We sell robot arms from a catalogue to small fabrication and packing shops, which use them for handling, stacking and welding.
We need a six-axis industrial robot arm to go with the control cabinet that we already supply.

1. It carries 12 kg at full reach, with the load's centre up to 100 mm in front of the tool face.
2. It reaches 1.43 m from the base axis to the centre of the wrist.
3. The three main axes each turn at 140°/s or more, the three wrist axes at 190°/s or more. The base turns through at least 300°.
4. Many cells are narrow, with a roof at 1.8 m. The arm must bring its tool from front to rear under that roof without turning the base.
5. It bolts to our floor plates: four M12 on 232 × 212 mm. The foot stays within 400 × 280 mm, cable connector aside. A robot that is taken off must go back to the same place.
6. The tool face is ISO 9409-1-50-4-M6.
7. Our cabinet has six 220 V servo drives, for 4.95 kW of motors in all. The robot is joined to it by one connector. When power fails, the arm must not sink, and it must still know its position afterwards.
8. It works in dust and splashes, to IP54, at 0 to 45 °C.
9. It weighs no more than 170 kg and can be hoisted from one point.
10. Any motor can be changed while the robot stays bolted down.
11. We expect to sell 300 a year. This is a middle-priced product: cost matters, but not at the expense of the ratings above. Tooling has to pay for itself at that volume.

**Design reasoning**

**Front to rear under a 1.8 m roof**

The roof settles the layout. I put the shoulder pivot (J2) 520 mm above the floor and split the reach into an upper arm of 778 and a forearm of 596. If the links lay in one plane, the arm would have to straighten to change sides. Upright, that lifts the wrist centre to 520 + 778 + 596 = 1,894 mm, which is too high; leaning out by 30°, it only just passes, with the load 0.7 m out and right under the roof. Turning the base is ruled out.

So the links lie side by side: upper arm 113 mm from the base axis, forearm 262, hand 381. The forearm then folds down past the upper arm. Both tubes are 120 mm across, which leaves 262 − 113 − 120 = 29 mm between them. With the upper arm upright, the highest point is the corner of the conduit bracket, 211 mm from the elbow pivot, at about 1.51 m. The reach is √(1,374² + 381²) = 1,426 mm.

The offset costs torque at J4, the forearm's roll axis, because the hand hangs 119 mm to its side.

**What each joint must hold**

The worst pose for J2 is the arm stretched level. The payload at 1.62 m asks 12 × 9.81 × 1.62 = 191 N m. I estimate the links at 49 kg, centred 0.76 m out, which adds 365. That makes about 556 N m. A 2 kW motor through a 121:1 cycloidal reducer gives 6.4 × 121 × 0.8 = 620 N m, so I leave out a balancer. A spring or gas strut would allow a smaller motor, but it adds a part that wears.

J3, with the forearm level, needs 12 × 9.81 × 0.846 = 100 N m for the load and an estimated 67 for the links. It has 2.39 × 126 × 0.8 = 240.

In the wrist the reducers set the limit, not the motors. J5 carries the load 250 mm out: 12 × 9.81 × 0.25 = 29.4 N m, and about 2 more for the hand. Its rating is 33. J4 sees the same load at √(119² + 250²) = 277 mm, about 39 N m with the hand, of 51. J6 has 16 N m, enough for 12 kg at 136 mm off its axis.

J1 lifts nothing. I estimate the stretched arm at 85 kg m², so its 1,030 N m peak reaches 200°/s in 0.3 s. Its bearing also takes the tilt from J2, an estimated 1,510 N m at peak against 1,850 allowed.

**A base with a hole through it**

The leads have to rise through the middle of J1, or they would wind round the column. A motor on the axis would block them. The J1 motor therefore stands behind the axis, partly in a box at the column's rear, and drives a hollow 59:1 reducer through gears of 41 and 85 teeth, 122:1 in all. A steel tube of 34 mm bore keeps grease off the leads.

The motor must come out with the robot bolted down. It drops 50 mm, which takes the pinion out of the gear case, and slides out of the rear window 4 mm above the floor plate. Sleeves 135 mm long bring its screw heads down to where a ratchet reaches them.

A steel post on the base meets a dog in the shoulder at 171°. At peak torque the force is 1,030 / 0.1145 = 9 kN. About 28 mm up its 22 × 15 mm neck, that gives 9,000 × 28 / 1,210 = 208 MPa, against 355 for S355. In a crash the post bends, and it is replaced from outside.

**Links from castings and tube**

For 300 a year I chose sand patterns, which cost far less than die-casting tools. Welded boxes would distort, and every seat would still need machining. The base is grey iron, where weight low down does no harm. Shoulder, the upper arm's hubs, elbow, wrist head and hand are A356, each cored, with draft on the upright walls and 2.5 mm of stock on most machined seats.

A one-piece cast upper arm would need a long, slender core. I use 6061 tube with 5 mm walls, bonded on 111 mm spigots 55 long. The bonding jig sets the joint axes, so the tube ends need no close length. At J2's peak the bored end sees 1,500,000 / 45,000 = 33 MPa, against a yield of 240 for 6061-T6; the cross-screw holes lie on the neutral line. The bond sees about 3 MPa in shear, and its ageing at 45 °C is to be tested.

**The elbow and wrist**

J4's motor lies beside the roll axis and drives by belt, which again leaves the middle hollow. An emergency stop would put an estimated 350 N m on the J4 reducer's bearing, which allows 258. A ball bearing 80 mm further out brings that to about 200. Both figures need a test.

J5 lies across the forearm. A belt down the side of the wrist would need a cover and widen it. I lay the motor along the tube and turn the corner with a 20:40 bevel pair. Its mesh is shimmed on the bench, so the wrist head is held by a pin and eight M5 screws and comes off whole. J6's motor stands in line with its reducer. The tool flange is tempered 42CrMo4, because customers change tools on its threads.

**Keeping the leads alive**

Twelve motor leads start at one connector on the rear plate. Two stop at J1 and ten go up. At J2 eight of them cross in a bent pipe to the pivot axis, where they only twist. Past J3, six run in an outside conduit loop. Running them through J3's centre would need a larger hollow reducer. From the elbow on, about a metre of loose cores, mostly coiled in the forearm, takes J4's twist, and another metre takes J5's.

Every motor has a spring brake and a multi-turn encoder. Two lithium cells behind a side panel keep the encoders' count.

**Assembly and service**

The base is built first, on a stand, because the shoulder is screwed on from below. The J2 drive follows, then the bonded upper arm, the J3 drive and the elbow, the J4 reducer and collar, and the forearm. The bench-built wrist and then the hand follow, and the covers and plates go on last. The J2 and J3 motors come off from outside. J4's comes out at the rear, with the elbow lid off. J5's needs the wrist head off, and J6's comes out with its module.

**Check against the brief**

1. 12 kg, 100 mm out: holding torque met on paper at every joint, at J2 with 556 of 620 N m. J5 is the tightest, with about 31.5 of 33 N m and an estimated hand. That must be weighed, and the continuous duty of J2 and J5 tested; if J5 falls short, it needs a larger reducer. The reducer ratings must be held against the suppliers' sheets.
2. Reach: met, 1.43 m.
3. Speed: met by the gearing. The slowest main axis does 155°/s and the slowest wrist axis 210°/s, with all motors under 4,500 rpm. Base turn: met, 340°.
4. Front to rear: met, 1.51 m high. The cable pipe stands 129 mm short of the hand's axis, so a wider load must be held up as it passes.
5. Floor: met for size and bolts. The foot is 349 × 244 mm, with four M12 holes on 232 × 212 and two 10 mm pin holes. Going back to the same place stays open: the floor plates need two pins to match, which the buyer has yet to confirm.
6. Tool face: met, with four M6 on a 50 mm circle, a 31.5 mm bore and a 6 mm pin hole.
7. Supply: met. The motors total 4.95 kW. In a power failure J2's brake holds 12 × 121 = 1,452 N m against 556, and J3's 3.2 × 126 = 403 against 167. Two 2.4 Ah cells at 0.6 mA keep the count for about 8,000 h without power; the cells need changing in time.
8. IP54 and temperature: to be tested. Lip seals and O-rings close the grease rooms, a sealed bearing the J4 joint, and sealant the covers.
9. Mass: 150 kg budgeted, to be weighed. Hoisting: met, as one M10 thread in the upper hub's crown takes the lifting eye, which DIN 580 rates for 230 kg in a straight pull.
10. Motor changes: met, but the arm must be propped first, because the brakes sit in the motors, and with J2's or J3's off it would fall.
11. Cost: not costed. Whether the patterns pay for themselves at 300 a year has to be worked out from the foundry's prices.

Weak spots remain. The J2 buffers hold the drive's peak and a run-in at half speed, but not one at full speed, so the controller's monitored limits must brake the arm first. Should they fail, the loaded arm could break through, so before release J2 needs stops that catch it at full speed. That need is missed: the model doesn't have them yet, only the present buffers. With the 85 kg m² estimated for J1, the stretched arm brings ½ × 85 × 3.23² = 443 J at J2's 185°/s, four times as much as at half speed, and its weight and the drive can push on behind it. The stops' force and travel have to be worked out, their room between saddle and hub, and what both castings then bear. J4 to J6 have no hard stops. Past the controller's limits J4 and J5 could tear their leads, so both need stops, or limits that are monitored like J2's. The conduit loop at the elbow can snag, and needs a guard that isn't drawn yet.

design.py (build123d, millimetres) builds the pieces and their assembly, and ends with product, the parts list, where each made piece names the folder of its shop programs. Its other words: bodies: what moves as one, the first standing still; joins: how the copies of a body hold; joints: a tree, each at 0 in the pose drawn; couples: gears, screws, belts and cables; cables: drawn only; order: each copy with the way it comes from, and how far; show: about six seconds of the product at work; stands: false if it is held, hung or bolted down; mounted: what a wall, door or bench holds; yearly: how many are made in a year; spec: the ratings, loads, sizes and flows of such a product; drives: what moves each axis; tools: tool points with their payload; tolerances: datums, sizes and fits that matter, by piece. Part 1 of 5:

FILE: design.py
"""Six-axis double-rotation industrial arm, 12 kg payload, 1.43 m reach."""
import functools
import math
from bisect import bisect
from itertools import accumulate
from typing import NamedTuple

from build123d import *


# ---------------------------------------------------------------- kinds of feature
class Bore(NamedTuple):
    """A round cut along an axis, from its mouth in to its floor, with a lead-in chamfer."""
    axis: str
    d: float
    mouth: float
    floor: float
    lead: float = 0
    at: tuple = (0, 0)


class Spigot(NamedTuple):
    """A round land that stands from a shoulder to its end; all else is cleared out to a diameter."""
    axis: str
    d: float
    end: float
    shoulder: float
    clear: float
    lead: float = 0.5
    at: tuple = (0, 0)


class Holes(NamedTuple):
    """Holes of one size: "blind" or "through" threads, a "port" (a short thread, drilled on), "clear" (counterbored to seat), "sunk", "plain", or reamed for a "dowel"."""
    axis: str
    points: list
    size: float
    mouth: float
    end: float
    kind: str
    seat: float = None
    places: tuple = (Location(),)  # the pattern stands once at each


class Notches(NamedTuple):
    """Slots that are open to one side. ends: the centre of each one's round end, and the angle at which it runs out."""
    axis: str
    ends: list
    width: float
    length: float
    mouth: float
    floor: float


class Thread(NamedTuple):
    pitch: float
    drill: float
    clear: float
    head: float
    counterbore: float
    key: float


class Servo(NamedTuple):
    """A catalogue servo motor. plugs: (out, across, back, diameter) for power and encoder; leads: +1 toward the flange."""
    frame: float
    body: float
    cap: float
    pilot: float
    circle: float
    screw: float
    ear: float
    shaft: float
    shaft_length: float
    key: float
    plugs: tuple
    leads: int


class Clip(NamedTuple):
    """A P-clip; reach: from the middle of its loop to its screw."""
    d: float
    band: float
    thick: float
    reach: float


def ring(count, radius, start=0, at=(0, 0)):
    return [polar(radius, start + 360 * k / count, at) for k in range(count)]


def polar(radius, angle, at=(0, 0)):
    return at[0] + radius * math.cos(math.radians(angle)), at[1] + radius * math.sin(math.radians(angle))


def pilot(seat):
    """What slides into an H7 seat: an h7 spigot, drawn at their mean play."""
    return seat - FIT


def motor_ring(servo):
    """The bore of the O-ring under a motor's flange. The flange is flat: the groove is in its seat."""
    return servo.pilot + 4


def zero_notch(axis, radius, angle, mouth, floor, at=(0, 0)):
    """One of two notches that face each other across a joint; at the axis's zero a gauge pin drops into both."""
    return Notches(axis, [(polar(radius, angle, at), angle)], GAUGE_PIN, 9, mouth, floor)


def dowel_hole(axis, at, dowel, face, way, pressed=False):
    """A link's hole for one half of a dowel: the shank is pressed to its floor, the head stops short of it."""
    return Holes(axis, [at], dowel[0], face, face + way * (dowel[1] / 2 + (0 if pressed else LEAD)), "dowel")


def corners(u, v, at=(0, 0)):
    return [(at[0] + a * u, at[1] + b * v) for a, b in ((1, 1), (-1, 1), (-1, -1), (1, -1))]


# ---------------------------------------------------------------- shop sizes
METRIC = {3: Thread(0.5, 2.5, 3.4, 5.5, 6.5, 2.5), 4: Thread(0.7, 3.3, 4.5, 7, 8, 3), 5: Thread(0.8, 4.2, 5.5, 8.5, 10, 4),
          6: Thread(1, 5, 6.6, 10, 11, 5), 8: Thread(1.25, 6.8, 9, 13, 16, 6), 10: Thread(1.5, 8.5, 11, 16, 17.5, 8),
          12: Thread(1.75, 10.2, 13.5, 18, 20, 10)}
FINE_PITCH, CONDUIT_THREAD, GLAND_THREAD = 1.5, 32, 25  # EN 60423 entry threads
DRILL_POINT, RUN_OUT, SUNK_HEAD = 140, 3, 2.24  # degrees; pitches drilled past a blind thread; ISO 10642 head over d
STOCK, PRINT, DRAFT = 2.5, 35, 1  # machining stock, core prints and draft of the castings, whose upright walls lean by it
FIT, RUN, BOND, PRESS, LEAD = 0.03, 0.05, 0.1, 0.02, 0.5  # play of a pilot, gap in a bought unit, play of a bonded seat, grip on a bearing, lead-in
GAUGE_PIN, LARGE_DOWEL, SMALL_DOWEL = 6, (8, 20), (4, 10)  # a diamond dowel clocks each link on its reducer, whose pilot centres it
DOWEL_LENGTH = dict((LARGE_DOWEL, SMALL_DOWEL))
M8_WASHER, M10_WASHER = (8.4, 15, 1.6), (10.5, 20, 2)  # ISO 7092 and 7089, hardened: under the main screws, where they bear on aluminium
PORT_THREAD, GREASE_WAY, SHIM = 14, 6, 1
CORD, GROOVE_DEPTH, GROOVE_WIDTH = 2, 1.55, 2.8  # O-rings
SEAL_WIDTH = 7  # DIN 3760 lip seals
FLOAT = 0.1  # a face that an O-ring bridges stands back
INSERT_LENGTH, SQUEEZE, THIN_SQUEEZE = 12, 1.7, 1.2  # rubber inserts are oversize, those with thin walls less so

# ---------------------------------------------------------------- axes
J2_Z, UPPER_ARM, FOREARM = 520, 778, 596
ARM_Y, FOREARM_Y, HAND_Y = 113, 262, 381  # the links lie side by side
LEAN = 31
J2_AT, J4_AT, J6_AT, SPIGOT_AT = (0, J2_Z), (FOREARM_Y, 0), (0, HAND_Y), (0, ARM_Y)

# ---------------------------------------------------------------- motors, with brake and absolute encoder
J1_SERVO = Servo(130, 140, 38, 110, 145, 8, 12, 22, 45, 6, ((86, 25, 122, 28), (80, -20, 162, 24)), 1)  # short enough to drop out of mesh and leave by the rear window
J2_SERVO = Servo(130, 197, 51, 110, 145, 8, 12, 22, 58, 6, ((84, -28, 178, 28), (92, 0, 234, 28)), 1)
J3_SERVO = Servo(80, 138, 22, 70, 90, 6, 8, 19, 35, 6, ((48, 7, 88, 14), (47, -7, 120, 12)), 1)
J4_SERVO = Servo(60, 108, 22, 50, 70, 5, 7, 14, 25, 5, ((37, 9, 90, 12), (37, -9, 116, 12)), 1)
J5_SERVO = Servo(60, 88, 22, 50, 70, 5, 7, 11, 30, 4, ((37, 9, 72, 12), (37, -9, 98, 12)), -1)
J6_SERVO = Servo(40, 78, 17, 30, 46, 3, 5, 8, 25, 3, ((26, 7, 62, 10), (26, -7, 84, 10)), -1)
MOTOR_PILOT, SHAFT_SHOULDER, PLUG_LENGTH = 3, 4, 24  # gears and pulleys are pushed home on the shaft's shoulder
# each motor's power lead and encoder lead: its place in the bundle, and its diameter
THICK_LEAD, THIN_LEAD, ENCODER_LEAD = 8.5, 6, 5
J1_LEADS, J2_LEADS = ((((13 * s, -2.5), THICK_LEAD), ((12.5 * s, 5), ENCODER_LEAD)) for s in (-1, 1))
J3_LEADS = (((3.4, 8), THIN_LEAD), ((-3.4, 7.6), ENCODER_LEAD))
J4_LEADS, J5_LEADS, J6_LEADS = ((((7 * s, 2.7), THIN_LEAD), ((6 * s, -3.7), ENCODER_LEAD)) for s in (-1, 1, 0))
WRIST_LEADS = J4_LEADS + J5_LEADS + J6_LEADS
CLIPPED_LEADS = dict(zip((at for at, _ in J2_LEADS + J3_LEADS + WRIST_LEADS), (  # their places where the base's clip squeezes them together
    (4.5, -4.6), (4.6, 6.7), (-0.8, 7.6), (-5.9, 5.6), (-7.7, 0.4), (-6.5, -4.9), (7.4, 2), (-1.5, -7.7), (0.9, 1.9), (-2, -2.8))))
CORE_SLEEVE, CORE_PITCH, INSERT_PITCH = 4, 4.2, 7  # past the elbow's plug the J5 and J6 leads are loose cores in sleeves; their spacing in the bundle and in an insert
J5_CORES, J6_CORES = ([((u * CORE_PITCH / 2, v * CORE_PITCH / 2), CORE_SLEEVE) for v in (1, -1)] for u in (1, -1))
HOLDER_LEADS = [(at, CORE_SLEEVE) for at in corners(INSERT_PITCH / 2, INSERT_PITCH / 2)]
HAND_LEADS = [((u * INSERT_PITCH / 2, 0), CORE_SLEEVE) for u in (1, -1)]
J2_GLAND_LEADS, J3_GROMMET_LEADS = ([((u, 0), d) for u, (_, d) in zip((-3.5, 4.5), leads)] for leads in (J2_LEADS, J3_LEADS))

# ---------------------------------------------------------------- base
FOOT_FRONT, FOOT_HALF, FOOT_TOP, FOOT_CORNER = -136, 122, 22, 20
COLUMN_R, COLUMN_TOP, BOX_REAR, BOX_HALF, BOX_TOP, BOX_EDGE = 112, 366, 213, 94, 302, 7
STOP_PAD_X, STOP_PAD_HALF, STOP_PAD_TOP = 107, 73, 354  # pad for the J1 stop
BASE_STOCK, BASE_FILLET, BOX_BLEND = 3, 6, 12
ROOM_R, ROOM_HALF, ROOM_REAR, ROOM_TOP, WELL_R = 102, 83, 195, 294, 97
FLOOR_RECESS, FLOOR_RIM, FLOOR_SHEET, PANEL_SHEET = 6, 13, 2, 4
REAR_WINDOW, REAR_PLATE, REAR_PLATE_Z = (154, 275), (184, 292), 149  # the window has no sill: the J1 motor slides out over the floor plate
SIDE_WINDOW, SIDE_WINDOW_AT, SIDE_PANEL = (76, 170), (140, 165), (104, 198)
FOOT_HOLES = Holes("Z", corners(116, 106), 12, 28, 0, "clear", 19)  # M12 floor bolts
FOOT_DOWELS = Holes("Z", [(-90, -108), (170, 108)], 10, 0, 12, "dowel")  # for the floor's two pins, by which the robot finds its place again
COLUMN_NECK = Spigot("Z", 2 * STOP_PAD_X - 2, COLUMN_TOP, COLUMN_TOP - 8, 2 * COLUMN_R + 8)  # under the skirt
J1_ZERO_HOLE = Holes("Z", [polar(101.5, 30)], 4, COLUMN_TOP, COLUMN_TOP - 8, "dowel")  # at J1's zero a gauge pin drops through the shoulder into it
# the ledge for the J1 drive, and the screws of the three plates
LEDGE_TOP, LEDGE_UNDER = 322, 298
FLOOR_POINTS = [*(polar(ROOM_R + 6, a) for a in (75, 145, 215, 285)), *corners(40, ROOM_HALF + 6, (142, 0))]
FLOOR_TAPS = Holes("Z", FLOOR_POINTS, 5, FLOOR_RECESS, FLOOR_RECESS + 10, "blind")
REAR_TAPS = Holes("X", [p for v in (132, 44) for p in corners(84, v, (0, REAR_PLATE_Z))], 5, BOX_REAR, BOX_REAR - 10, "blind")
SIDE_TAPS = Holes("Y", [(SIDE_WINDOW_AT[0] + u, SIDE_WINDOW_AT[1] + v) for u in (-45, 45) for v in (-88, 0, 88)], 4, BOX_HALF, ROOM_HALF, "through")
J1_FACE = Bore("Z", 188, LEDGE_TOP + STOCK, LEDGE_TOP)
J1_SEAT = Bore("Z", 146, LEDGE_TOP, ROOM_TOP, LEAD)
GEAR_CASE_SEAT = Bore("Z", 192, ROOM_TOP - BASE_FILLET, LEDGE_UNDER)
J1_CASE_TAPS = Holes("Z", ring(12, 84, 15), 8, LEDGE_TOP, LEDGE_TOP - 16, "blind")
GEAR_CASE_TAPS = Holes("Z", ring(6, 89)[1:], 8, LEDGE_TOP, LEDGE_UNDER, "through")
CONNECTOR_AT, CONNECTOR_CUT, CONNECTOR_FLANGE = (-45, 172), (35, 112), (44, 140)  # size 24B heavy-duty connector
CONNECTOR_HOOD = [(0, -56), (52, -56), (70, -50), (103, -22), (103, 22), (44, 58), (0, 58)]
CONNECTOR_TAPS = Holes("X", corners(16, 65, CONNECTOR_AT), 4, BOX_REAR + PANEL_SHEET, BOX_REAR, "through")
CONNECTOR_EAR, INSERT_DEPTH = 4, 8
# the harness's clip, on a pillar inside the connector plate, and the earth screw in the far wall
TRUNK_X, CLIP_Y, CLIP_Z, HARNESS_CLIP = 180, -40, 148, Clip(21, 15, 2.5, 21)
CLIP_SEAT = TRUNK_X + HARNESS_CLIP.d / 2 + HARNESS_CLIP.thick
CLIP_TAP = Holes("X", [(CLIP_Y + HARNESS_CLIP.reach, CLIP_Z)], 4, BOX_REAR + PANEL_SHEET, BOX_REAR, "through")
EARTH_AT, EARTH_LUG = (176, 45), (12, 1, 5, 20)  # ring, its thickness, barrel, length
EARTH_TAP = Holes("Y", [EARTH_AT], 6, BOX_HALF, ROOM_HALF, "through")

# encoder batteries and their board, inside the side panel
CELL_D, CELL_LENGTH, CELL_Z, STRAP_SHEET, STRAP_WIDTH = 14.5, 50.5, 118, 1, 24
PAD_THICK, PAD_SQUEEZE = 5, 1.5
CELL_X = [SIDE_WINDOW_AT[0] + s * (CELL_D / 2 + 0.1) for s in (-1, 1)]
STRAP_TAPS = Holes("Y", [(SIDE_WINDOW_AT[0] + u, CELL_Z) for u in (-26, 26)], 4, BOX_HALF, BOX_HALF + PANEL_SHEET, "through")
BOARD, BOARD_AT, BOARD_HOLES, STANDOFF = (62, 62, 1.6), (SIDE_WINDOW_AT[0], 205), corners(26, 26), 5
STANDOFF_POINTS = [(BOARD_AT[0] + u, BOARD_AT[1] + v) for u, v in BOARD_HOLES]
CELL_PLUGS, OUTPUT_PLUG, BOARD_CORNER = [(-12, -24), (12, -24)], (0, 23), 2

# ---------------------------------------------------------------- J1 drive
MODULE, PINION_TEETH, GEAR_TEETH, BACKLASH, J1_RATIO = 1.5, 41, 85, 0.08, 59
J1_MOTOR_AT = (MODULE * (PINION_TEETH + GEAR_TEETH) / 2, 0)
GEAR_LOW, GEAR_HIGH, GEAR_BORE, SUN_FACE, SUN_D, J1_HOLLOW = 265, 283, 43, 280, 78, 49
J1_FLANGE_TOP, J1_OUT_LOW, J1_OUT_TOP, J1_OUT_D = 344, 302, 372, 133
CASE_LOW, CASE_FLOOR, CASE_R, CASE_ROOM_R, CASE_TAIL, CASE_DOME_R, PINION_ROOM_R = 238, 262, 99, 77, 70, 45, 36
J1_BEARING, J1_BEARING_Z = (50, 65, 7), 251  # 6810
CASE_SPIGOT = Spigot("Z", pilot(GEAR_CASE_SEAT.d) - 2 * FIT, LEDGE_UNDER, LEDGE_UNDER - 8, 2 * CASE_R + 6)  # loose: the gear's bearing centres the case
# One bore, cut in one set-up with the motor's pilot, takes the tube's lip seal and the bearing's outer ring. That is free along the axis: the reducer holds the gear at its height.
J1_BEARING_SEAT = Bore("Z", J1_BEARING[1], CASE_LOW, CASE_FLOOR, LEAD)
J1_BEARING_MOUTH = J1_BEARING_SEAT._replace(mouth=CASE_FLOOR, floor=CASE_LOW)
J1_MOTOR_SEAT = Bore("Z", J1_SERVO.pilot, CASE_LOW, CASE_LOW + MOTOR_PILOT + 2, LEAD, J1_MOTOR_AT)
J1_MOTOR_TAPS = Holes("Z", ring(4, J1_SERVO.circle / 2, 45, J1_MOTOR_AT), 8, CASE_LOW, CASE_LOW + 15, "blind")
# The motor's plugs face the rear window, and sleeves bring its screws' heads down below its body, where a ratchet reaches all four from there.
MOTOR_SLEEVE_D, MOTOR_SLEEVE_WALL, MOTOR_SLEEVE_LENGTH = 14, 2.5, 135
J1_MOTOR_SCREW_Z = CASE_LOW - J1_SERVO.ear - MOTOR_SLEEVE_LENGTH
CASE_HOLES = Holes("Z", GEAR_CASE_TAPS.points, GEAR_CASE_TAPS.size, CASE_LOW, LEDGE_UNDER, "clear")
# grease goes in low, by a nipple through the column's far wall, rises through the reducer and leaves at the shoulder's rear
J1_INLET = Holes("Y", [(0, CASE_FLOOR + 5)], 8, CASE_R, CASE_ROOM_R - 1, "port")
NIPPLE_HOLE, NIPPLE = J1_INLET._replace(mouth=COLUMN_R + 1, end=ROOM_R - 1, kind="clear"), (10, 16, 11)  # thread, stem, hexagon
SUN_TAPS = Holes("Z", ring(6, 33), 5, SUN_FACE, SUN_FACE + 12, "blind")
GEAR_HOLES = Holes("Z", SUN_TAPS.points, 5, GEAR_LOW, SUN_FACE, "clear", GEAR_LOW + 5)
PINION_HUB, PINION_LOW, PINION_TOP = 38, CASE_LOW + SHAFT_SHOULDER, GEAR_HIGH + 1
PINION_SET_Z = 256
J1_TUBE_D, J1_TUBE_BORE, J1_TUBE_LOW = 40, 34, 232
CASE_RING, J1_TUBE_RING = 160, 47

# J1 stop: a dog in the skirt meets a steel post, which holds the drive's peak (9 kN) and is renewed from outside after a crash.
# Its neck yields at 820 N m (29 kN), so that a bend of 36 degrees takes the 520 J of the stretched, loaded arm at full speed.
J1_STOP, POST_THICK, POST_FOOT, POST_FOOT_Z = 171, 15, (138, 27), 317
POST_NECK, POST_TIP, POST_TOP, POST_ROOT = 22, 16, 369, 5
STOP_R, STOP_PAD_LOW = STOP_PAD_X + POST_THICK / 2, BOX_TOP + 1
POST_TAPS = Holes("X", [(y, POST_FOOT_Z) for y in (-55, 55)], 12, STOP_PAD_X, STOP_PAD_X - 23, "blind")
POST_HOLES = POST_TAPS._replace(mouth=STOP_PAD_X + POST_THICK, end=STOP_PAD_X, kind="clear")

# ---------------------------------------------------------------- shoulder
SKIRT_R, RIM_R, SKIRT_LOW, RIM_TOP, SKIRT_TOP = 130, 134, 360, 374, 466
DRUM_R, DRUM_FRONT, DRUM_STEP, DRUM_BACK = 116, -32, 34, 46
SCOOP = [(DRUM_FRONT, 141, 109), (-34, 147, 111.5), (-40, 156, 113), (-54, 171, 114), (-79, 183, 115), (-110, 190, 115.8), (-145, 194, 116.6)]  # y, half width, depth under J2
DECK_Z, DECK_FALL, DECK_UNDER, SHOULDER_FLOOR, BOLT_PAD = 378, 1.9, 368, 400, (66, 405)
LEAD_ROOM_HALF, LEAD_ROOM_TOP = 107, 464
DUCT_Z, DUCT_R, DUCT_BORE, DUCT_END = 392, 22.5, 26, 140
# seats, screws and the track of the stop post under the skirt
SKIRT_RECESS = Bore("Z", 156, SKIRT_LOW, DECK_UNDER)
TRACK_R, TRACK_TOP, TRACK_CORNER, DOG_R, POST_GAP = (WELL_R - 2, 126), POST_TOP + 1.5, 4.5, COLUMN_NECK.d / 2 + 1.5, 30
DECK_ZERO_HOLE = J1_ZERO_HOLE._replace(mouth=TRACK_TOP, end=DECK_Z + 1)
J1_OUT_SEAT = Bore("Z", J1_OUT_D, DECK_UNDER, J1_OUT_TOP, LEAD)
J1_TUBE_SEAT = Bore("Z", 58, J1_OUT_TOP, J1_OUT_TOP + 3)
J1_OUT_TAPS = Holes("Z", ring(6, 52), 10, J1_OUT_TOP, J1_OUT_TOP + 19.5, "blind")
J1_DOWEL_HOLE = dowel_hole("Z", polar(52, 150), LARGE_DOWEL, J1_OUT_TOP, 1)
J1_OUTLET_WAY = Holes("Z", [(45, -22)], GREASE_WAY, J1_OUT_TOP, 385, "plain")
J1_OUTLET = Holes("X", [(J1_OUTLET_WAY.points[0][1], J1_OUTLET_WAY.end)], 10, SKIRT_R, J1_OUTLET_WAY.points[0][0] - GREASE_WAY / 2, "port")
# J2 stops: two buffers on a saddle, each square to the hub's flank. They hold the drive's peak with the arm's weight (18.5 kN, 9 MPa)
# and a run-in at half speed; the controller's monitored limits brake the arm before that.
J2_STOP, BUFFER, BUFFER_AT, HUB_FLANK, SADDLE_SLOPE = 122, (50, 20, 15, 10), (104, ARM_Y), 72, (70, 134)  # buffer: diameter, height, stud, thread
BUFFER_SEAT = Bore("Z", BUFFER[0] + 2, 8 - HUB_FLANK - BUFFER[1], -HUB_FLANK - BUFFER[1], 0, BUFFER_AT)
BUFFER_TAP = Holes("Z", [BUFFER_AT], BUFFER[3], BUFFER_SEAT.floor, BUFFER_SEAT.floor - 24, "through")
BUFFER_PLACES = [side * Pos(0, 0, J2_Z) * Rot(0, J2_STOP - 90, 0) for side in (Location(), Pos(0, 2 * ARM_Y) * Rot(0, 0, 180))]
J2_CASE_FACE, J2_CASE_BACK, J2_OUT_FACE, J2_RATIO = -14, 34, 56, 121
J2_SEAT = Bore("Y", 206, DRUM_BACK, J2_CASE_FACE, 1, J2_AT)
J2_FLANGE_SEAT = Bore("Y", 168, DRUM_FRONT, DRUM_FRONT + 2, LEAD, J2_AT)
J2_WINDOW = Bore("Y", 100, J2_CASE_FACE, J2_FLANGE_SEAT.floor, 0, J2_AT)  # centres the motor's flange; it is bored in one set-up with the reducer's seat
J2_FLANGE_RING, J2_WAY_RING = 112, 10
DRUM_NOTCH = zero_notch("Y", DRUM_R - 2, 90, DRUM_BACK, DRUM_BACK - 10, J2_AT)
J2_RING_R, J2_RING = 93, 10
J2_CASE_HOLES = Holes("Y", ring(J2_RING, J2_RING_R, 18, J2_AT), 8, DRUM_FRONT, J2_CASE_FACE, "clear", DRUM_FRONT + 9.5)
J2_JACK_TAPS = Holes("Y", [polar(J2_RING_R, a, J2_AT) for a in (108, 144, 180, 288, 324, 0)], 6, DRUM_FRONT, J2_CASE_FACE, "through")
J2_FLANGE_R, J2_FLANGE_TURN = 74, 16
J2_INLET_WAY = Holes("Y", [polar(J2_FLANGE_R, -90, J2_AT)], GREASE_WAY, J2_FLANGE_SEAT.floor, J2_CASE_FACE, "plain")  # grease goes in under the motor, and leaves by the lower hub
J2_FLANGE_TAPS = Holes("Y", ring(4, J2_FLANGE_R, J2_FLANGE_TURN, J2_AT), 6, J2_FLANGE_SEAT.floor, J2_FLANGE_SEAT.floor + 9.5, "blind")
J2_GLAND_AT = (92, 442)
J2_GLAND_FACE = Bore("Y", 34, -108, DRUM_FRONT + 1, 0, J2_GLAND_AT)
J2_GLAND_TAP = Bore("Y", GLAND_THREAD, J2_GLAND_FACE.floor, J2_CASE_FACE + STOCK, 0, J2_GLAND_AT)
PIPE_D, PIPE_WALL, PIPE_END, PIPE_BEND = 32, 2, 120, 172
PIPE_R = (J2_Z - DUCT_Z) / 2
PIPE_SEAT = Bore("Y", PIPE_D + 0.3, DUCT_END, DUCT_END - 15, LEAD, (0, DUCT_Z))
PIPE_TAPS = Holes("Y", [(x, DUCT_Z - 16) for x in (-27, 27)], 6, DUCT_END, DUCT_END - 12.5, "blind")  # they are tightened with the pipe's other end centred in the hub
PIPE_FLANGE, PIPE_FLANGE_SHEET = [(44, DUCT_Z - 25), (14, DUCT_Z + 23)], 5
PIPE_GUIDE, V_RING = (PIPE_D + 2, 38, 46, 2, 10), (6, 0.6)  # bore, seat, collar, its thickness, length in the seat; fitted width, stretch
PIPE_BUSH = (25, 10, 2, 0.6)  # bore, length in the pipe, collar, grip

# motor flange and input gear, on the J2 axis
J2_MOTOR_Y, J2_SLEEVE_D, J2_SEAL_Y = -46, 40, -22
J2_MOTOR_TAPS = Holes("Y", ring(4, J2_SERVO.circle / 2, 45), 8, J2_MOTOR_Y, J2_FLANGE_SEAT.floor, "through")
J2_FLANGE_HOLES = Holes("Y", ring(4, J2_FLANGE_R, J2_FLANGE_TURN), 6, J2_MOTOR_Y, J2_FLANGE_SEAT.floor, "clear", J2_MOTOR_Y + 8)
J2_INLET = Holes("Y", [polar(J2_FLANGE_R, -90)], 8, J2_MOTOR_Y, J2_FLANGE_SEAT.floor, "through")
J2_FLANGE_OUTSIDE = [(J2_FLANGE_SEAT.d - 0.5, J2_MOTOR_Y, J2_FLANGE_SEAT.floor), (pilot(J2_WINDOW.d), J2_FLANGE_SEAT.floor, J2_SEAL_Y)]
J2_FLANGE_INSIDE = [(J2_SERVO.pilot, J2_MOTOR_Y, J2_MOTOR_Y + 5), (44, J2_MOTOR_Y + 5, J2_SEAL_Y - SEAL_WIDTH), (52, J2_SEAL_Y - SEAL_WIDTH, J2_SEAL_Y)]

# ---------------------------------------------------------------- upper arm: z along it
TUBE_D = 120
TUBE_WALL, SPIGOT_D, SPIGOT_BORE, SPIGOT_LENGTH = 5, 111, 99, 55
# The upper arm's hubs and the forearm's hub are bonded with epoxy in jigs that take them by their reducer seats, and so set their axes; cross screws only back the bond up.
CROSS_SCREWS = (16, 40)  # from a socket's mouth, on the far side
LOWER_MOUTH, UPPER_MOUTH = 152, -135  # from J2; from J3
# rows: along, half width, near y, far y, fullness of the far and near half
LOWER_HUB = [(0, 91, 44, 160, (5, 7)), (25, 88, 44, 161, (4.6, 6)), (48, 81, 44, 165, (3.6, 4.4)), (72, 74, 43, 172, (2.7, 3)),
             (98, 72, 42, 180, (2.15, 2.2)), (125, 71, 42, 184, (2, 2)), (LOWER_MOUTH + 2 * STOCK, 71, 42, 184, (2, 2))]
LOWER_ROOM = [(20, 55, 76, 139, (3, 3)), (55, 60, 76, 140, (3, 3)), (86, 59, 64, 142, (2.6, 2.4)), (116, 55, 60, 162, (2, 2)), (141, 46, 67, 159, (2, 2))]
LOWER_SPIGOT = Spigot("Z", SPIGOT_D, LOWER_MOUTH + SPIGOT_LENGTH, LOWER_MOUTH, 148, 1, SPIGOT_AT)
DRUM_RELIEF = Bore("Y", 2 * DRUM_R + 6, 36, DRUM_BACK + 4)
# the seat on the J2 reducer, and the covered opening for its screws
J2_OUT_SEAT = Bore("Y", 150, DRUM_RELIEF.floor, J2_OUT_FACE, LEAD)
HUB_POCKET = Bore("Y", 168, 186, 150)
HUB_OPENING = Bore("Y", 138, HUB_POCKET.floor, 72, LEAD)
J2_OUT_HOLES = Holes("Y", ring(12, 58, 15), 10, HUB_OPENING.floor, J2_OUT_FACE, "clear")
HUB_COVER_TAPS = Holes("Y", ring(6, 75.5), 4, HUB_POCKET.floor, HUB_POCKET.floor - 8, "blind")
J2_DOWEL_HOLE = dowel_hole("Y", polar(58, 180), LARGE_DOWEL, J2_OUT_FACE, 1)
J2_OUTLET_WAY = Holes("Y", [(31, 0)], GREASE_WAY, J2_OUT_FACE, 64, "plain")
J2_OUTLET = Holes("X", [(J2_OUTLET_WAY.end, 0)], 8, LOWER_HUB[0][1] - 1, J2_OUTLET_WAY.points[0][0] - GREASE_WAY / 2, "port")
J2_ZERO_HOLE = Holes("Y", [(0, 128)], GAUGE_PIN, 41, 53, "dowel")  # takes a cranked gauge pin, which drops into the drum's notch when the arm is upright
LOWER_CROSS_TAPS = Holes("Y", [(0, LOWER_MOUTH + s) for s in CROSS_SCREWS], 5, ARM_Y + SPIGOT_D / 2, ARM_Y + SPIGOT_BORE / 2 - 1, "through")
HUB_COVER_TOP = HUB_POCKET.floor + 6
HUB_COVER_OUTSIDE = [(pilot(HUB_OPENING.d) - FIT, HUB_POCKET.floor - 4, HUB_POCKET.floor), (164, HUB_POCKET.floor, HUB_COVER_TOP)]
HUB_COVER_INSIDE = [(PIPE_GUIDE[1], HUB_POCKET.floor - 4, HUB_COVER_TOP)]
HUB_COVER_HOLES = Holes("Y", HUB_COVER_TAPS.points, 4, HUB_COVER_TOP, HUB_POCKET.floor, "clear")

UPPER_HUB = [(0, 80, 90, 143, (6, 3.6)), (20, 79, 82, 147, (5, 3.2)), (45, 75, 64, 160, (3.4, 2.6)), (70, 72, 49, 174, (2.5, 2.2)),
             (100, 70, 43.5, 182, (2.05, 2)), (-UPPER_MOUTH + 2 * STOCK, 70, 43, 183, (2, 2))]  # along: down from J3
UPPER_SPIGOT = Spigot("Z", SPIGOT_D, UPPER_MOUTH - SPIGOT_LENGTH, UPPER_MOUTH, 148, 1, SPIGOT_AT)
UPPER_ROOM_TOP = -91
J3_POCKET_R, J3_MOTOR_Y, J3_CASE_Y, J3_OUT_FACE, J3_RATIO = 68, 100, 138, 192, 126
J3_MOTOR_FACE = Bore("Y", 2 * J3_POCKET_R - 8, 85, J3_MOTOR_Y)
# seats of the J3 motor, seal and reducer, each wider than the last, so that all are bored in one set-up
J3_MOTOR_TAPS = Holes("Y", ring(4, J3_SERVO.circle / 2, 45), 6, J3_MOTOR_Y, J3_MOTOR_Y + 14, "blind")
ELBOW_RELIEF = Bore("Y", 165, 190, J3_CASE_Y)
J3_CASE_END, J3_CASE_RING = J3_CASE_Y - 10, 102
J3_SEAT = Bore("Y", 113, J3_CASE_Y, J3_CASE_END - FLOAT, LEAD)
J3_RECESS = Bore("Y", 96, J3_SEAT.floor, 122)
J3_SEAL_SEAT = Bore("Y", 72, J3_RECESS.floor, J3_RECESS.floor - SEAL_WIDTH, LEAD)
J3_MOTOR_SEAT = Bore("Y", J3_SERVO.pilot, J3_MOTOR_Y, J3_SEAL_SEAT.floor, LEAD)
J3_SLEEVE_D = 30
J3_CASE_TAPS = Holes("Y", ring(16, 61.5, 360 / 32), 5, J3_CASE_Y, J3_CASE_Y - 12, "blind")
J3_INLET_WAY = Holes("Y", [(43, 0)], GREASE_WAY, J3_RECESS.floor, ARM_Y, "plain")  # grease goes in at the hub's rear, and leaves at the top of the elbow
J3_INLET = Holes("X", [(ARM_Y, 0)], 8, UPPER_HUB[0][1] + 1, J3_INLET_WAY.points[0][0] - GREASE_WAY / 2, "port")
J3_ZERO = (77, 30)
HUB_NOTCH = zero_notch("Y", *J3_ZERO, J3_CASE_Y, J3_CASE_Y - 6)
# on the crown, the thread for the eye that lifts the whole robot: with the arm upright and the forearm folded down it hangs within 4 degrees
LIFT_SEAT = Bore("Z", 26, UPPER_HUB[0][1] + 1, UPPER_HUB[0][1] - 3, 0, (0, ARM_Y + 2))
LIFT_TAP = Holes("Z", [LIFT_SEAT.at], 10, LIFT_SEAT.floor, LIFT_SEAT.floor - 19, "blind")
# J3 stop: a broad dog on the elbow meets a steel post on a flat of the hub's neck, a little past each end of the range. The post holds the drive's
# peak current with the loaded forearm's weight (880 N m, 10 kN). Its neck yields at 23 kN, so that 4 mm of bend take the 48 J of a crash at full speed; it is renewed from outside.
J3_RANGE, J3_OVERRUN = (-190, 100), 2.5
J3_DOG_R, J3_DOG_FLANK, J3_DOG_Y = 94, 28, (176, 199)  # it fills the quarter between +x and +z, its flanks so far off the axis
J3_POST_R, J3_POST_NECK, J3_POST_FOOT, J3_POST_FOOT_Z, J3_POST_Y, J3_POST_WALL = 83, 16, (72, 28), -122, 174, 18
J3_POST_TAPS = Holes("Y", [(x, J3_POST_FOOT_Z) for x in (-23, 23)], 10, J3_POST_Y, J3_POST_Y - J3_POST_WALL, "through")
J3_POST_HOLES = J3_POST_TAPS._replace(mouth=J3_POST_Y + POST_THICK, end=J3_POST_Y, kind="sunk")
UPPER_CROSS_TAPS = LOWER_CROSS_TAPS._replace(points=[(0, UPPER_MOUTH - s) for s in CROSS_SCREWS])
LUG_AT, LUG_ROOT, LUG_R, LUG_BACK, LUG_WAY_Y = (103, -38), (46, -100), 23, 164, 145  # conduit outlet
LUG_FACE = Bore("Y", 2 * LUG_R + 2, 108, ARM_Y + 1, 0, LUG_AT)
LUG_TAP = Bore("Y", CONDUIT_THREAD, LUG_FACE.floor, LUG_FACE.floor + 12, 0, LUG_AT)
LUG_TAP_DRILL = LUG_TAP._replace(d=CONDUIT_THREAD - FINE_PITCH, floor=LUG_TAP.floor + 2 * FINE_PITCH)
J3_LEAD_HOLE = Holes("Z", [(0, 82)], 20, UPPER_ROOM_TOP - 6, -J3_POCKET_R + 6, "plain")

# ---------------------------------------------------------------- elbow: x back along the forearm from J3
ELBOW_FRONT, ELBOW_REAR, ELBOW_STOCK = -99, 92, 4
# rows: x, near y, far y, half height, fullness
ELBOW = [(ELBOW_FRONT - 2 * STOCK, 195, 329, 67, 2), (-88, 195, 333, 67, 2.05), (-66, 194, 350, 68, 2.3), (-42, 192, 361, 69, 2.7),
         (20, 191, 361, 71, 3), (ELBOW_REAR + 2 * STOCK, 191, 361, 73, 3.1)]
ELBOW_ROOM = [(-67.5, 201, 342, 61, 2.3), (-42, 199, 354, 62, 2.7), (20, 198, 354, 64, 3), (ELBOW_REAR - 13, 198, 354, 65, 3)]
SHROUD_R, SHROUD_EDGE, ELBOW_PAD_R = 79.5, J3_CASE_Y + 3, 57
EYE_PAD, EYE_PAD_AT, EYE_PAD_TOP = (50, 30), (-16, FOREARM_Y), 79
EYE_TAP = Holes("Z", [EYE_PAD_AT], 10, EYE_PAD_TOP, EYE_PAD_TOP - 22, "through")  # for the eye that lifts the forearm alone
# the seat on the J3 reducer
SHROUD_BORE = Bore("Y", 140, SHROUD_EDGE, 166)
SHROUD_THROAT = Bore("Y", 117, SHROUD_BORE.floor, J3_OUT_FACE - 5)
J3_OUT_SEAT = Bore("Y", 94, SHROUD_THROAT.floor, J3_OUT_FACE, LEAD)
J3_HEAD_Y, J3_OUT_RING = J3_OUT_FACE + 18, 48  # the O-ring lies inside the screws, whose holes stay dry
J3_WINDOW = Bore("Y", 40, J3_OUT_FACE, J3_HEAD_Y + STOCK, LEAD)  # an end cap closes it against the grease
J3_OUT_HOLES = Holes("Y", ring(8, 35, 22.5), 8, J3_WINDOW.floor, J3_OUT_FACE, "clear", J3_HEAD_Y)
J3_DOWEL_HOLE = dowel_hole("Y", polar(35, 180), LARGE_DOWEL, J3_OUT_FACE, 1)
J3_OUTLET = Holes("Z", [(0, J3_OUT_FACE + 8)], 8, 71, J3_WINDOW.d / 2 - 1, "port")
SHROUD_NOTCH = zero_notch("Y", *J3_ZERO, SHROUD_EDGE, SHROUD_EDGE + 6)
COVER_THICK, COVER_SEAT, COVER_SPIGOT = 5, 2.5, 3
ELBOW_OPENING = Bore("Y", 88, 365, 335, LEAD)
ELBOW_COVER_TAPS = Holes("Y", ring(4, 49.5), 4, ELBOW_OPENING.mouth, ELBOW_OPENING.mouth - 7, "blind")
ELBOW_COVER_OUTSIDE = [(pilot(ELBOW_OPENING.d) - FIT, -COVER_SPIGOT, 0), (110, 0, COVER_THICK)]
ELBOW_COVER_HOLES = Holes("Z", ELBOW_COVER_TAPS.points, 4, COVER_THICK, 0, "clear", COVER_SEAT)
LID_WINDOW, LID_AT, LID_CORNER, LID_RIM, LID_SHEET = (142, 108), (277, 0), 34, 11, 3
LID_TAPS = Holes("X", [(200.5, 0), (353.5, 0), (240, -59.5), (314, -59.5), (314, 59.5)], 4, ELBOW_REAR, ELBOW_REAR - 8, "blind")
BRACKET_TAPS = Holes("X", [(236, 59.5), (254, 59.5)], 4, ELBOW_REAR, ELBOW_REAR - 8, "blind")
BRACKET_X, BRACKET_Y, BRACKET_SHEET, BRACKET_WEB, BRACKET_Z = ELBOW_REAR + LID_SHEET, 216, 4, 48, (52, 88, 146)
CONDUIT_D, CONDUIT_AT, BRACKET_REACH, FITTING_D, FITTING_LENGTH = 34, (128, 118), 156, 44, 52
ELBOW_PLUG = (38, 62, 30, 44, 42)  # the connector on the lid: barrel and its length; outlet, its place and its height
INNER_PLUG_THREAD, INNER_PLUG = 27, (10, 32, 15, 24, 34)  # the plug on its inner side: length of the thread; coupling nut and its length; body and the whole length

# J4 drive: the reducer's flange is clamped between the elbow and the collar, and its output faces the wrist
J4_OUT_FACE, J4_FLANGE_FACE, J4_RACE_X, J4_HOLLOW, J4_SHAFT, J4_RATIO = -124, -104, -94, 29, 38, 50
J4_SEAT = Bore("X", 110, ELBOW_FRONT, -80, LEAD, J4_AT)
J4_PULLEY_WAY = Bore("X", 66, J4_SEAT.floor, -66, LEAD, J4_AT)
J4_PILLAR_FACE = Bore("X", 114, -62, -70, 0, J4_AT)
J4_CASE_TAPS = Holes("X", ring(12, 51, 15, J4_AT), 4, J4_SEAT.floor, J4_PILLAR_FACE.floor, "through")
PILLAR_POINTS = [(FOREARM_Y + u, z) for u in (0, 26) for z in (-43, 43)]
PILLAR_TAPS = Holes("X", PILLAR_POINTS, 5, J4_SEAT.floor, J4_PILLAR_FACE.floor, "through")
# The motor's plate is a fork that slides on four pillars and leaves the large pulley in sight. The belt is hung on that first; the motor comes in nearer to the axis,
# and a spring balance, hooked round it through the cover's opening, draws it out and sets the tension.
PILLAR_STUD, J4_PLATE_X, J4_PLATE_SHEET, BELT_SLIDE, BELT_SLACK, FORK_ARM = 8, -47, 5, 2, 5, 16
# a gland on a holder grips the wrist's leads; holder and plug pass through the belt's loop when that is changed
HOLDER_X, HOLDER_SHEET, HOLDER_BOSS, HOLDER_ARM = -25, 4, 36, 12
HOLDER_PILLAR_TAPS = PILLAR_TAPS._replace(points=[polar(42, a, J4_AT) for a in (140, 220)])
BELT_PITCH, BELT_WIDTH, BELT_BACK, PITCH_LINE, BELT_CENTRES = 5, 9, 1.7, 0.57, 52  # 235-5M-9
SMALL_TEETH, LARGE_TEETH, GAP_R, TIP_R, TOOTH_DEPTH, TOPPING = 20, 32, 1.6, 0.45, 2.2, 0.4  # groove H5M of ISO 13050
PULLEY_X, PULLEY_FACE, PULLEY_HUB, PULLEY_EDGE = -64, 11, 7, 0.3
J4_MOTOR_AT = (FOREARM_Y + BELT_CENTRES, 0)
J4_SHAFT_POCKET = (22, -71)  # cored, before the shaft's tip
J4_MOTOR_TAPS = Holes("X", ring(4, J4_SERVO.circle / 2, 45, J4_MOTOR_AT), 5, J4_PLATE_X + J4_PLATE_SHEET, J4_PLATE_X, "through")
J4_TUBE_D, J4_TUBE_BORE, J4_TUBE_END = 27, 22, -38

# ---------------------------------------------------------------- forearm
COLLAR_REAR, COLLAR_MOUTH = ELBOW_FRONT - 0.5, -190
# The collar stands still, and the forearm's hub turns in it on a ball bearing 80 ahead of the reducer's own. Of the 350 N m that an emergency stop
# of the loaded arm brings, this leaves about 200 on the reducer's bearing, which allows 258
J4_BEARING, J4_BEARING_X, COLLAR_FLANGE = (100, 125, 13), -180, J4_FLANGE_FACE - 12  # 6820; its outer ring is free along the axis
J4_BEARING_END = J4_BEARING_X + J4_BEARING[2] + 1
COLLAR_INSIDE = [(J4_BEARING[1], COLLAR_MOUTH, J4_BEARING_END), (112, J4_BEARING_END, COLLAR_FLANGE), (88, COLLAR_FLANGE, J4_FLANGE_FACE), (J4_SEAT.d, J4_FLANGE_FACE, COLLAR_REAR)]
COLLAR_HOLES = J4_CASE_TAPS._replace(points=[(y - FOREARM_Y, z) for y, z in J4_CASE_TAPS.points], mouth=COLLAR_FLANGE, end=J4_FLANGE_FACE, kind="clear")
# the hub's screws are driven through the tube, before the wrist goes on
FOREARM_HUB_END, FOREARM_HUB_WALL, J4_OUT_R, J4_OUT_PILOT = COLLAR_MOUTH - SPIGOT_LENGTH, -141, 38.5, (66, J4_OUT_FACE - 5)
J4_TUBE_SEAT = (46, J4_OUT_PILOT[1] - 3, J4_OUT_PILOT[1] - 0.5)
FOREARM_HUB_OUTSIDE = [(SPIGOT_D, FOREARM_HUB_END, COLLAR_MOUTH), (J4_BEARING[1] - 1, COLLAR_MOUTH, J4_BEARING_X - 1), (106, J4_BEARING_X - 1, J4_BEARING_X),
                       (J4_BEARING[0] + PRESS, J4_BEARING_X, J4_BEARING_END), (96, J4_BEARING_END, J4_OUT_FACE)]
FOREARM_HUB_INSIDE = [(SPIGOT_BORE, FOREARM_HUB_END, COLLAR_MOUTH - 5), (86, COLLAR_MOUTH - 5, FOREARM_HUB_WALL), (J4_TUBE_BORE + 3, FOREARM_HUB_WALL, J4_TUBE_SEAT[1]), J4_TUBE_SEAT,
                      (J4_OUT_PILOT[0], J4_TUBE_SEAT[2], J4_OUT_FACE)]
J4_OUT_HOLES = Holes("X", ring(12, J4_OUT_R, 15), 4, J4_OUT_FACE, FOREARM_HUB_WALL, "clear")
J4_DOWEL_HOLE = dowel_hole("X", polar(J4_OUT_R, 0), SMALL_DOWEL, J4_OUT_FACE, -1, pressed=True)  # into the bare hub, on an anvil in its bore: the reducer's case covers the back of its output
FOREARM_CROSS_TAPS = Holes("Y", [(COLLAR_MOUTH - s, 0) for s in CROSS_SCREWS], 5, SPIGOT_D / 2, SPIGOT_BORE / 2 - 1, "through")
COLLAR_ZERO_HOLE = Holes("Y", [(COLLAR_MOUTH + 4.5, 0)], 4, 70, J4_BEARING[1] / 2 - 1, "dowel")  # at J4's zero a gauge pin drops through the collar into the hub
J4_ZERO_HOLE = COLLAR_ZERO_HOLE._replace(mouth=FOREARM_HUB_OUTSIDE[1][0] / 2, end=56)
WRIST_CLIP_TAP = Holes("Y", [(0, 178)], 4, -TUBE_D / 2, TUBE_WALL + 1 - TUBE_D / 2, "through")  # the small hole in the tube's near side
WRIST_CLIP, WRIST_CLIP_PILLAR, WRIST_CLIP_FOOT = Clip(10, 12, 2, 13), 10, TUBE_WALL + 0.15 - TUBE_D / 2  # it takes the pillar of the clip that holds the leads
WRIST_CLIP_SEAT = WRIST_CLIP_FOOT + WRIST_CLIP_PILLAR
# a hatch in the tube's far side, for the J5 motor's plugs and the leads' clip
HATCH, HATCH_Z, HATCH_CORNER, HATCH_SHEET, HATCH_ARC, HATCH_LAP, HATCH_SCREW_ANGLE = (66, 168), 145, 12, 2, 96, 10, 42
HATCH_TAPS = Holes("Y", [(0, HATCH_Z + s) for s in (-78, -26, 26, 78)], 4, TUBE_D / 2, TUBE_D / 2 - TUBE_WALL - 1, "through", places=tuple(Rot(0, 0, s * HATCH_SCREW_ANGLE) for s in (1, -1)))

# wrist head: x back from J5
HEAD_R, HEAD_NEAR, HEAD_FAR, HEAD_FACE_R, HEAD_SOCKET_R, HEAD_MOUTH = 71, 207, 298, 49, 66, 100
HEAD_NECK = [(0, 65, 216, 296), (30, 66, 211, 310), (58, 66, 205, 323), (84, HEAD_SOCKET_R, 197, 328), (HEAD_MOUTH + 2 * STOCK, HEAD_SOCKET_R, 196, 328)]  # x, half height, near y, far y
COVER_D, COVER_PILOT, COVER_POINTS = 94, 68, ring(3, 43)  # round cover of wrist head and hand
COVER_OUTSIDE = [(pilot(COVER_PILOT) - FIT, -COVER_SPIGOT, 0), (COVER_D, 0, COVER_THICK)]

COVER_HOLES = Holes("Z", COVER_POINTS, 4, COVER_SEAT, 0, "clear")
COVER_NOTCHES = Notches("Z", [(p, 120 * k) for k, p in enumerate(COVER_POINTS)], 8.5, 5, COVER_THICK, COVER_SEAT)
# a wall parts the head into a room for the J6 leads, behind the cover, and a sealed room for the gears: radius, y
LEAD_ROOM = [(COVER_PILOT / 2 - STOCK, 219), (48, 222), (54, 235, 2), (12, 235)]
GEAR_ROOM = [(12, 245), (19, 245), (21, 242), (58, 242, 3), (62, 250), (62, 270), (54, 286)]
HEAD_SPIGOT = Spigot("X", pilot(SPIGOT_D + BOND), HEAD_MOUTH + SPIGOT_LENGTH, HEAD_MOUTH, 138, 1, J4_AT)
HEAD_FACE = Bore("Y", 2 * HEAD_FACE_R + 4, HEAD_NEAR - 2 * STOCK, HEAD_NEAR)
HEAD_OPENING = Bore("Y", COVER_PILOT, HEAD_NEAR, LEAD_ROOM[1][1], LEAD)
HEAD_COVER_TAPS = Holes("Y", COVER_POINTS, 4, HEAD_NEAR, HEAD_NEAR + 7, "blind")
HAND_RELIEF = Bore("Y", 104, 331, 319.5)
J5_SHROUD, J5_SHROUD_R = Bore("Y", 91.5, HAND_RELIEF.floor, HEAD_FAR), 50.5
J5_SEAT = Bore("Y", 70, HEAD_FAR, GEAR_ROOM[-1][1] - 1, LEAD)
J5_FIXED_TAPS = Holes("Y", ring(12, 41.5, 15), 3, HEAD_FAR, HEAD_FAR - 8, "blind")
J5_ZERO = (45, 60)
HEAD_NOTCH = zero_notch("Y", *J5_ZERO, HAND_RELIEF.floor, HAND_RELIEF.floor - 3.5)
# The head isn't bonded: it is built on the bench, where its mesh is set, and comes off whole. A pin in a notch of the tube clocks it, and four rows of screws hold it
HEAD_SCREW_ANGLES, HEAD_PIN, HEAD_PIN_AT = (-58, -20, 20, 58), (6, 10), 6
HEAD_CROSS_TAPS = Holes("Y", [(HEAD_MOUTH + s, 0) for s in CROSS_SCREWS], 5, HEAD_SPIGOT.d / 2, SPIGOT_BORE / 2 - 1, "through", places=tuple(Pos(0, FOREARM_Y) * Rot(a, 0, 0) for a in HEAD_SCREW_ANGLES))
HEAD_PIN_HOLE = Holes("Y", [(HEAD_MOUTH + HEAD_PIN_AT, 0)], HEAD_PIN[0], FOREARM_Y + HEAD_SPIGOT.d / 2, FOREARM_Y + SPIGOT_BORE / 2 - 1, "dowel")
# J5 drive
J5_WALL_X, J5_MOTOR_X, J5_PINION_WAY = 56, 66, 38
J5_MOTOR_FACE = Bore("X", 88, J5_MOTOR_X + STOCK + 3, J5_MOTOR_X, 0, J4_AT)
J5_MOTOR_SEAT = Bore("X", J5_SERVO.pilot, J5_MOTOR_X, J5_MOTOR_X - MOTOR_PILOT - 2, LEAD, J4_AT)
J5_MOTOR_TAPS = Holes("X", ring(4, J5_SERVO.circle / 2, 45, J4_AT), 5, J5_MOTOR_X, J5_WALL_X, "blind")
J6_LEAD_HOLE = Holes("X", [(FOREARM_Y - 37, 10)], 16, J5_MOTOR_FACE.mouth, J5_WALL_X - 26, "plain")
J5_SEAL_SEAT = Bore("Y", 30, GEAR_ROOM[0][1], GEAR_ROOM[0][1] - SEAL_WIDTH, LEAD)
J5_GREASE_TAPS = Holes("Y", ring(2, 27, 90), 6, LEAD_ROOM[-1][1], GEAR_ROOM[2][1], "through")  # fill and vent; the room is half full of NLGI 00 grease
BEVEL_TEETH, CROWN_TEETH, BEVEL_FACE, BEVEL_BACKLASH = 20, 40, 9, 0.06
# diameter, and back from the apex. Tooth thrust presses each hub on a shoulder of its shaft, through a shim that is chosen to set the mesh
BEVEL_HUB, CROWN_HUB = (24, J5_MOTOR_X - SHAFT_SHOULDER - SHIM), (44, 26)
BEVEL_SHIM, CROWN_SHIM, J5_CASE_RING, J5_TUBE_RING = 17, 42, 72, 24
J5_FLANGE, J5_OUT_FACE, J5_OUT_D, J5_HOLLOW, J5_SHAFT, J5_RATIO = 18, 336, 70, 21, 30, 50
J5_TUBE_D, J5_TUBE_BORE, J5_TUBE_END = 20, 16, LEAD_ROOM[-1][1] - 1
J5_TUBE_BUSH = (14, J5_TUBE_BORE, 22, 1, 7)  # in the mouth that turns on the leads: bore, seat, collar, its thickness, length in the seat

# ---------------------------------------------------------------- hand: z up from J5, along J6
HAND_HALF, HAND_THICK, HAND_CROWN_Z, HAND_LOW, HAND_EDGES = 48.5, 94, 33, -85, (11, 5)
HAND_BOSS_R, HAND_BOSS_Y, HAND_ROOM = 45, 321, (40, 346, 418, -62)
# seats and screws inside the hand
J5_OUT_SEAT = Bore("Y", J5_OUT_D, HAND_BOSS_Y, J5_OUT_FACE, LEAD)
J5_TUBE_SEAT = Bore("Y", 38, J5_OUT_FACE, J5_OUT_FACE + 3)
J5_OUT_RING = 44  # between the tube's flange and the screws: the gears' grease comes up along the tube as far as here
J5_LEAD_WAY = Bore("Y", J5_TUBE_BORE, J5_TUBE_SEAT.floor, HAND_ROOM[1])  # an insert in it and in the tube grips the J6 leads
HAND_OPENING = Bore("Y", COVER_PILOT, 429, J5_OUT_FACE + 8, LEAD)
J5_OUT_HOLES = Holes("Y", ring(12, 29, 15), 3, J5_OUT_FACE, HAND_OPENING.floor, "clear")
J5_DOWEL_HOLE = dowel_hole("Y", polar(29, 0), SMALL_DOWEL, J5_OUT_FACE, 1, pressed=True)  # into the bare hand, on an anvil through the cover's opening
HAND_NOTCH = zero_notch("Y", *J5_ZERO, HAND_BOSS_Y, HAND_BOSS_Y + 6)
HAND_COVER_TAPS = Holes("Y", COVER_POINTS, 4, HAND_OPENING.mouth, HAND_OPENING.mouth - 7, "blind")
J6_SEAT = Bore("Z", 79, HAND_LOW, -51, LEAD, J6_AT)

SLEEVE_POINTS = corners(38, 36)
SLEEVE_TAPS = Holes("Z", [(u, HAND_Y + v) for u, v in SLEEVE_POINTS], 5, HAND_LOW, HAND_LOW + 13, "blind")
SLEEVE_D, SLEEVE_TOP, SLEEVE_END, SLEEVE_PLATE = 75, -80, -135, (95, 92, 10, 11)
PLATE_LOW = HAND_LOW - SLEEVE_PLATE[2]
SLEEVE_SCALLOPS = Notches("Z", [(p, 0 if p[0] > 0 else 180) for p in SLEEVE_POINTS], 10, 11, PLATE_LOW, PLATE_LOW + 5)  # the screws' heads lie in them
SLEEVE_HOLES = Holes("Z", SLEEVE_POINTS, 5, HAND_LOW, SLEEVE_SCALLOPS.floor, "clear")
# J6 drive
J6_BODY_D, J6_FLANGE, J6_OUT_FACE, J6_OUT_D, J6_MOTOR_Z, J6_RATIO = 63, 8, -104, 40, -57, 80
J6_CASE_TAPS = Holes("Z", ring(6, 35.5), 4, SLEEVE_TOP, SLEEVE_TOP - 9, "blind")
SLEEVE_INSIDE = [(62, SLEEVE_END, SLEEVE_END + SEAL_WIDTH), (54, SLEEVE_END + SEAL_WIDTH, SLEEVE_END + 10), (J6_BODY_D, SLEEVE_END + 10, SLEEVE_TOP)]
J6_ZERO = (SLEEVE_D / 2, 90)
SLEEVE_NOTCH = zero_notch("Z", *J6_ZERO, SLEEVE_END, SLEEVE_END + 6)
ADAPTER_LOW = SLEEVE_TOP + J6_FLANGE
ADAPTER_OUTSIDE = [(J6_SEAT.d - 1, ADAPTER_LOW, J6_MOTOR_Z)]
ADAPTER_INSIDE = [(48, ADAPTER_LOW, ADAPTER_LOW + 4), (J6_SERVO.pilot, ADAPTER_LOW + 4, J6_MOTOR_Z)]
ADAPTER_HOLES = Holes("Z", J6_CASE_TAPS.points, 4, J6_MOTOR_Z, ADAPTER_LOW, "clear")
J6_SET_Z = J6_MOTOR_Z - 7.5
ADAPTER_ACCESS = Holes("Y", [(0, J6_SET_Z)], 5, -J6_SEAT.d / 2, 1 - J6_SERVO.pilot / 2, "plain")  # for the key of the set screw
ADAPTER_PLUG = (5.7, 8)  # closes it against the grease
J6_CASE_RING = 54  # this O-ring and the one under the motor close the adapter's two faces
J6_MOTOR_TAPS = Holes("Z", ring(4, J6_SERVO.circle / 2, 45), 3, J6_MOTOR_Z, J6_MOTOR_Z - 8, "blind")
TOOL_FACE, TOOL_JOURNAL, TOOL_SPIGOT, TOOL_RECESS, J6_PILOT = -150, 50, 6, 11.5, 2.5  # tool flange: ISO 9409-1-50-4-M6; the screws' heads leave 6 of the recess free
FLANGE_OUTSIDE = [(pilot(63), TOOL_FACE, TOOL_FACE + TOOL_SPIGOT), (SLEEVE_D, TOOL_FACE + TOOL_SPIGOT, SLEEVE_END - 1), (TOOL_JOURNAL, SLEEVE_END - 1, J6_OUT_FACE + J6_PILOT)]
FLANGE_INSIDE = [(31.5, TOOL_FACE, TOOL_FACE + TOOL_RECESS), (10, TOOL_FACE + TOOL_RECESS, J6_OUT_FACE), (J6_OUT_D, J6_OUT_FACE, J6_OUT_FACE + J6_PILOT)]
TOOL_TAPS = Holes("Z", ring(4, 25, 45), 6, TOOL_FACE, TOOL_FACE + 9, "blind")
TOOL_PIN = Holes("Z", [(25, 0)], 6, TOOL_FACE, TOOL_FACE + 9, "dowel")
FLANGE_HOLES = Holes("Z", ring(6, 11), 5, TOOL_FACE + TOOL_RECESS, J6_OUT_FACE, "clear")
J6_DOWEL_HOLE = dowel_hole("Z", polar(15.5, 90), SMALL_DOWEL, J6_OUT_FACE, -1)
FLANGE_NOTCH = zero_notch("Z", *J6_ZERO, TOOL_FACE + TOOL_SPIGOT, SLEEVE_END - 0.5)


# ---------------------------------------------------------------- modelling helpers
def spot(axis, along, u=0, v=0):
    """The point so far along an axis, at u and v on the other two."""
    return Vector({"X": (along, u, v), "Y": (u, along, v), "Z": (u, v, along)}[axis])


def revolved(axis, outline, at=(0, 0), edge=0):
    """A solid of revolution from (radius, along) corners; a third number rounds that corner."""
    face = Face(Wire.make_polygon([spot(axis, p[1], at[0] + p[0], at[1]) for p in outline]))
    for p in outline:
        if radius := (p[2] if len(p) > 2 else edge if p[0] else 0):
            face = face.fillet_2d(radius, [face.vertices().sort_by_distance(spot(axis, p[1], at[0] + p[0], at[1]))[0]])
    return Solid.revolve(face, 360, Axis(spot(axis, 0, *at), spot(axis, 1)))


def rod(axis, d, start, end, at=(0, 0), draft=0):
    """A cylinder, or a cone that narrows from its start by the draft."""
    return revolved(axis, [(0, start), (d / 2, start), (d / 2 - abs(end - start) * math.tan(math.radians(draft)), end), (0, end)], at)


def flank(steps, side, lead=LEAD):
    """The corners of rising steps (diameter, from, to), outside (side 1) or inside (-1), with every sharp edge broken."""
    points = []
    for k, (d, low, high) in enumerate(steps):
        r, c = d / 2, min(lead, (high - low) / 3)
        points += [(r - side * c, low), (r, low + c)] if c and (k == 0 or side * steps[k - 1][0] < side * d) else [(r, low)]
        points += [(r, high - c), (r - side * c, high)] if c and (k == len(steps) - 1 or side * steps[k + 1][0] < side * d) else [(r, high)]
    return points


def stepped(axis, outside, inside=(), lead=LEAD):
    """A turned body from its outside and inside steps."""
    hollow = flank(inside, -1, lead) if inside else [(0, outside[0][1]), (0, outside[-1][2])]
    return revolved(axis, flank(outside, 1, lead) + hollow[::-1])


def groove(axis, bore, face, way, at=(0, 0)):
    """The groove of a face O-ring."""
    inner, outer, floor = (bore + CORD - GROOVE_WIDTH) / 2, (bore + CORD + GROOVE_WIDTH) / 2, face + way * GROOVE_DEPTH
    return revolved(axis, [(inner, face), (outer, face), (outer, floor), (inner, floor)], at)
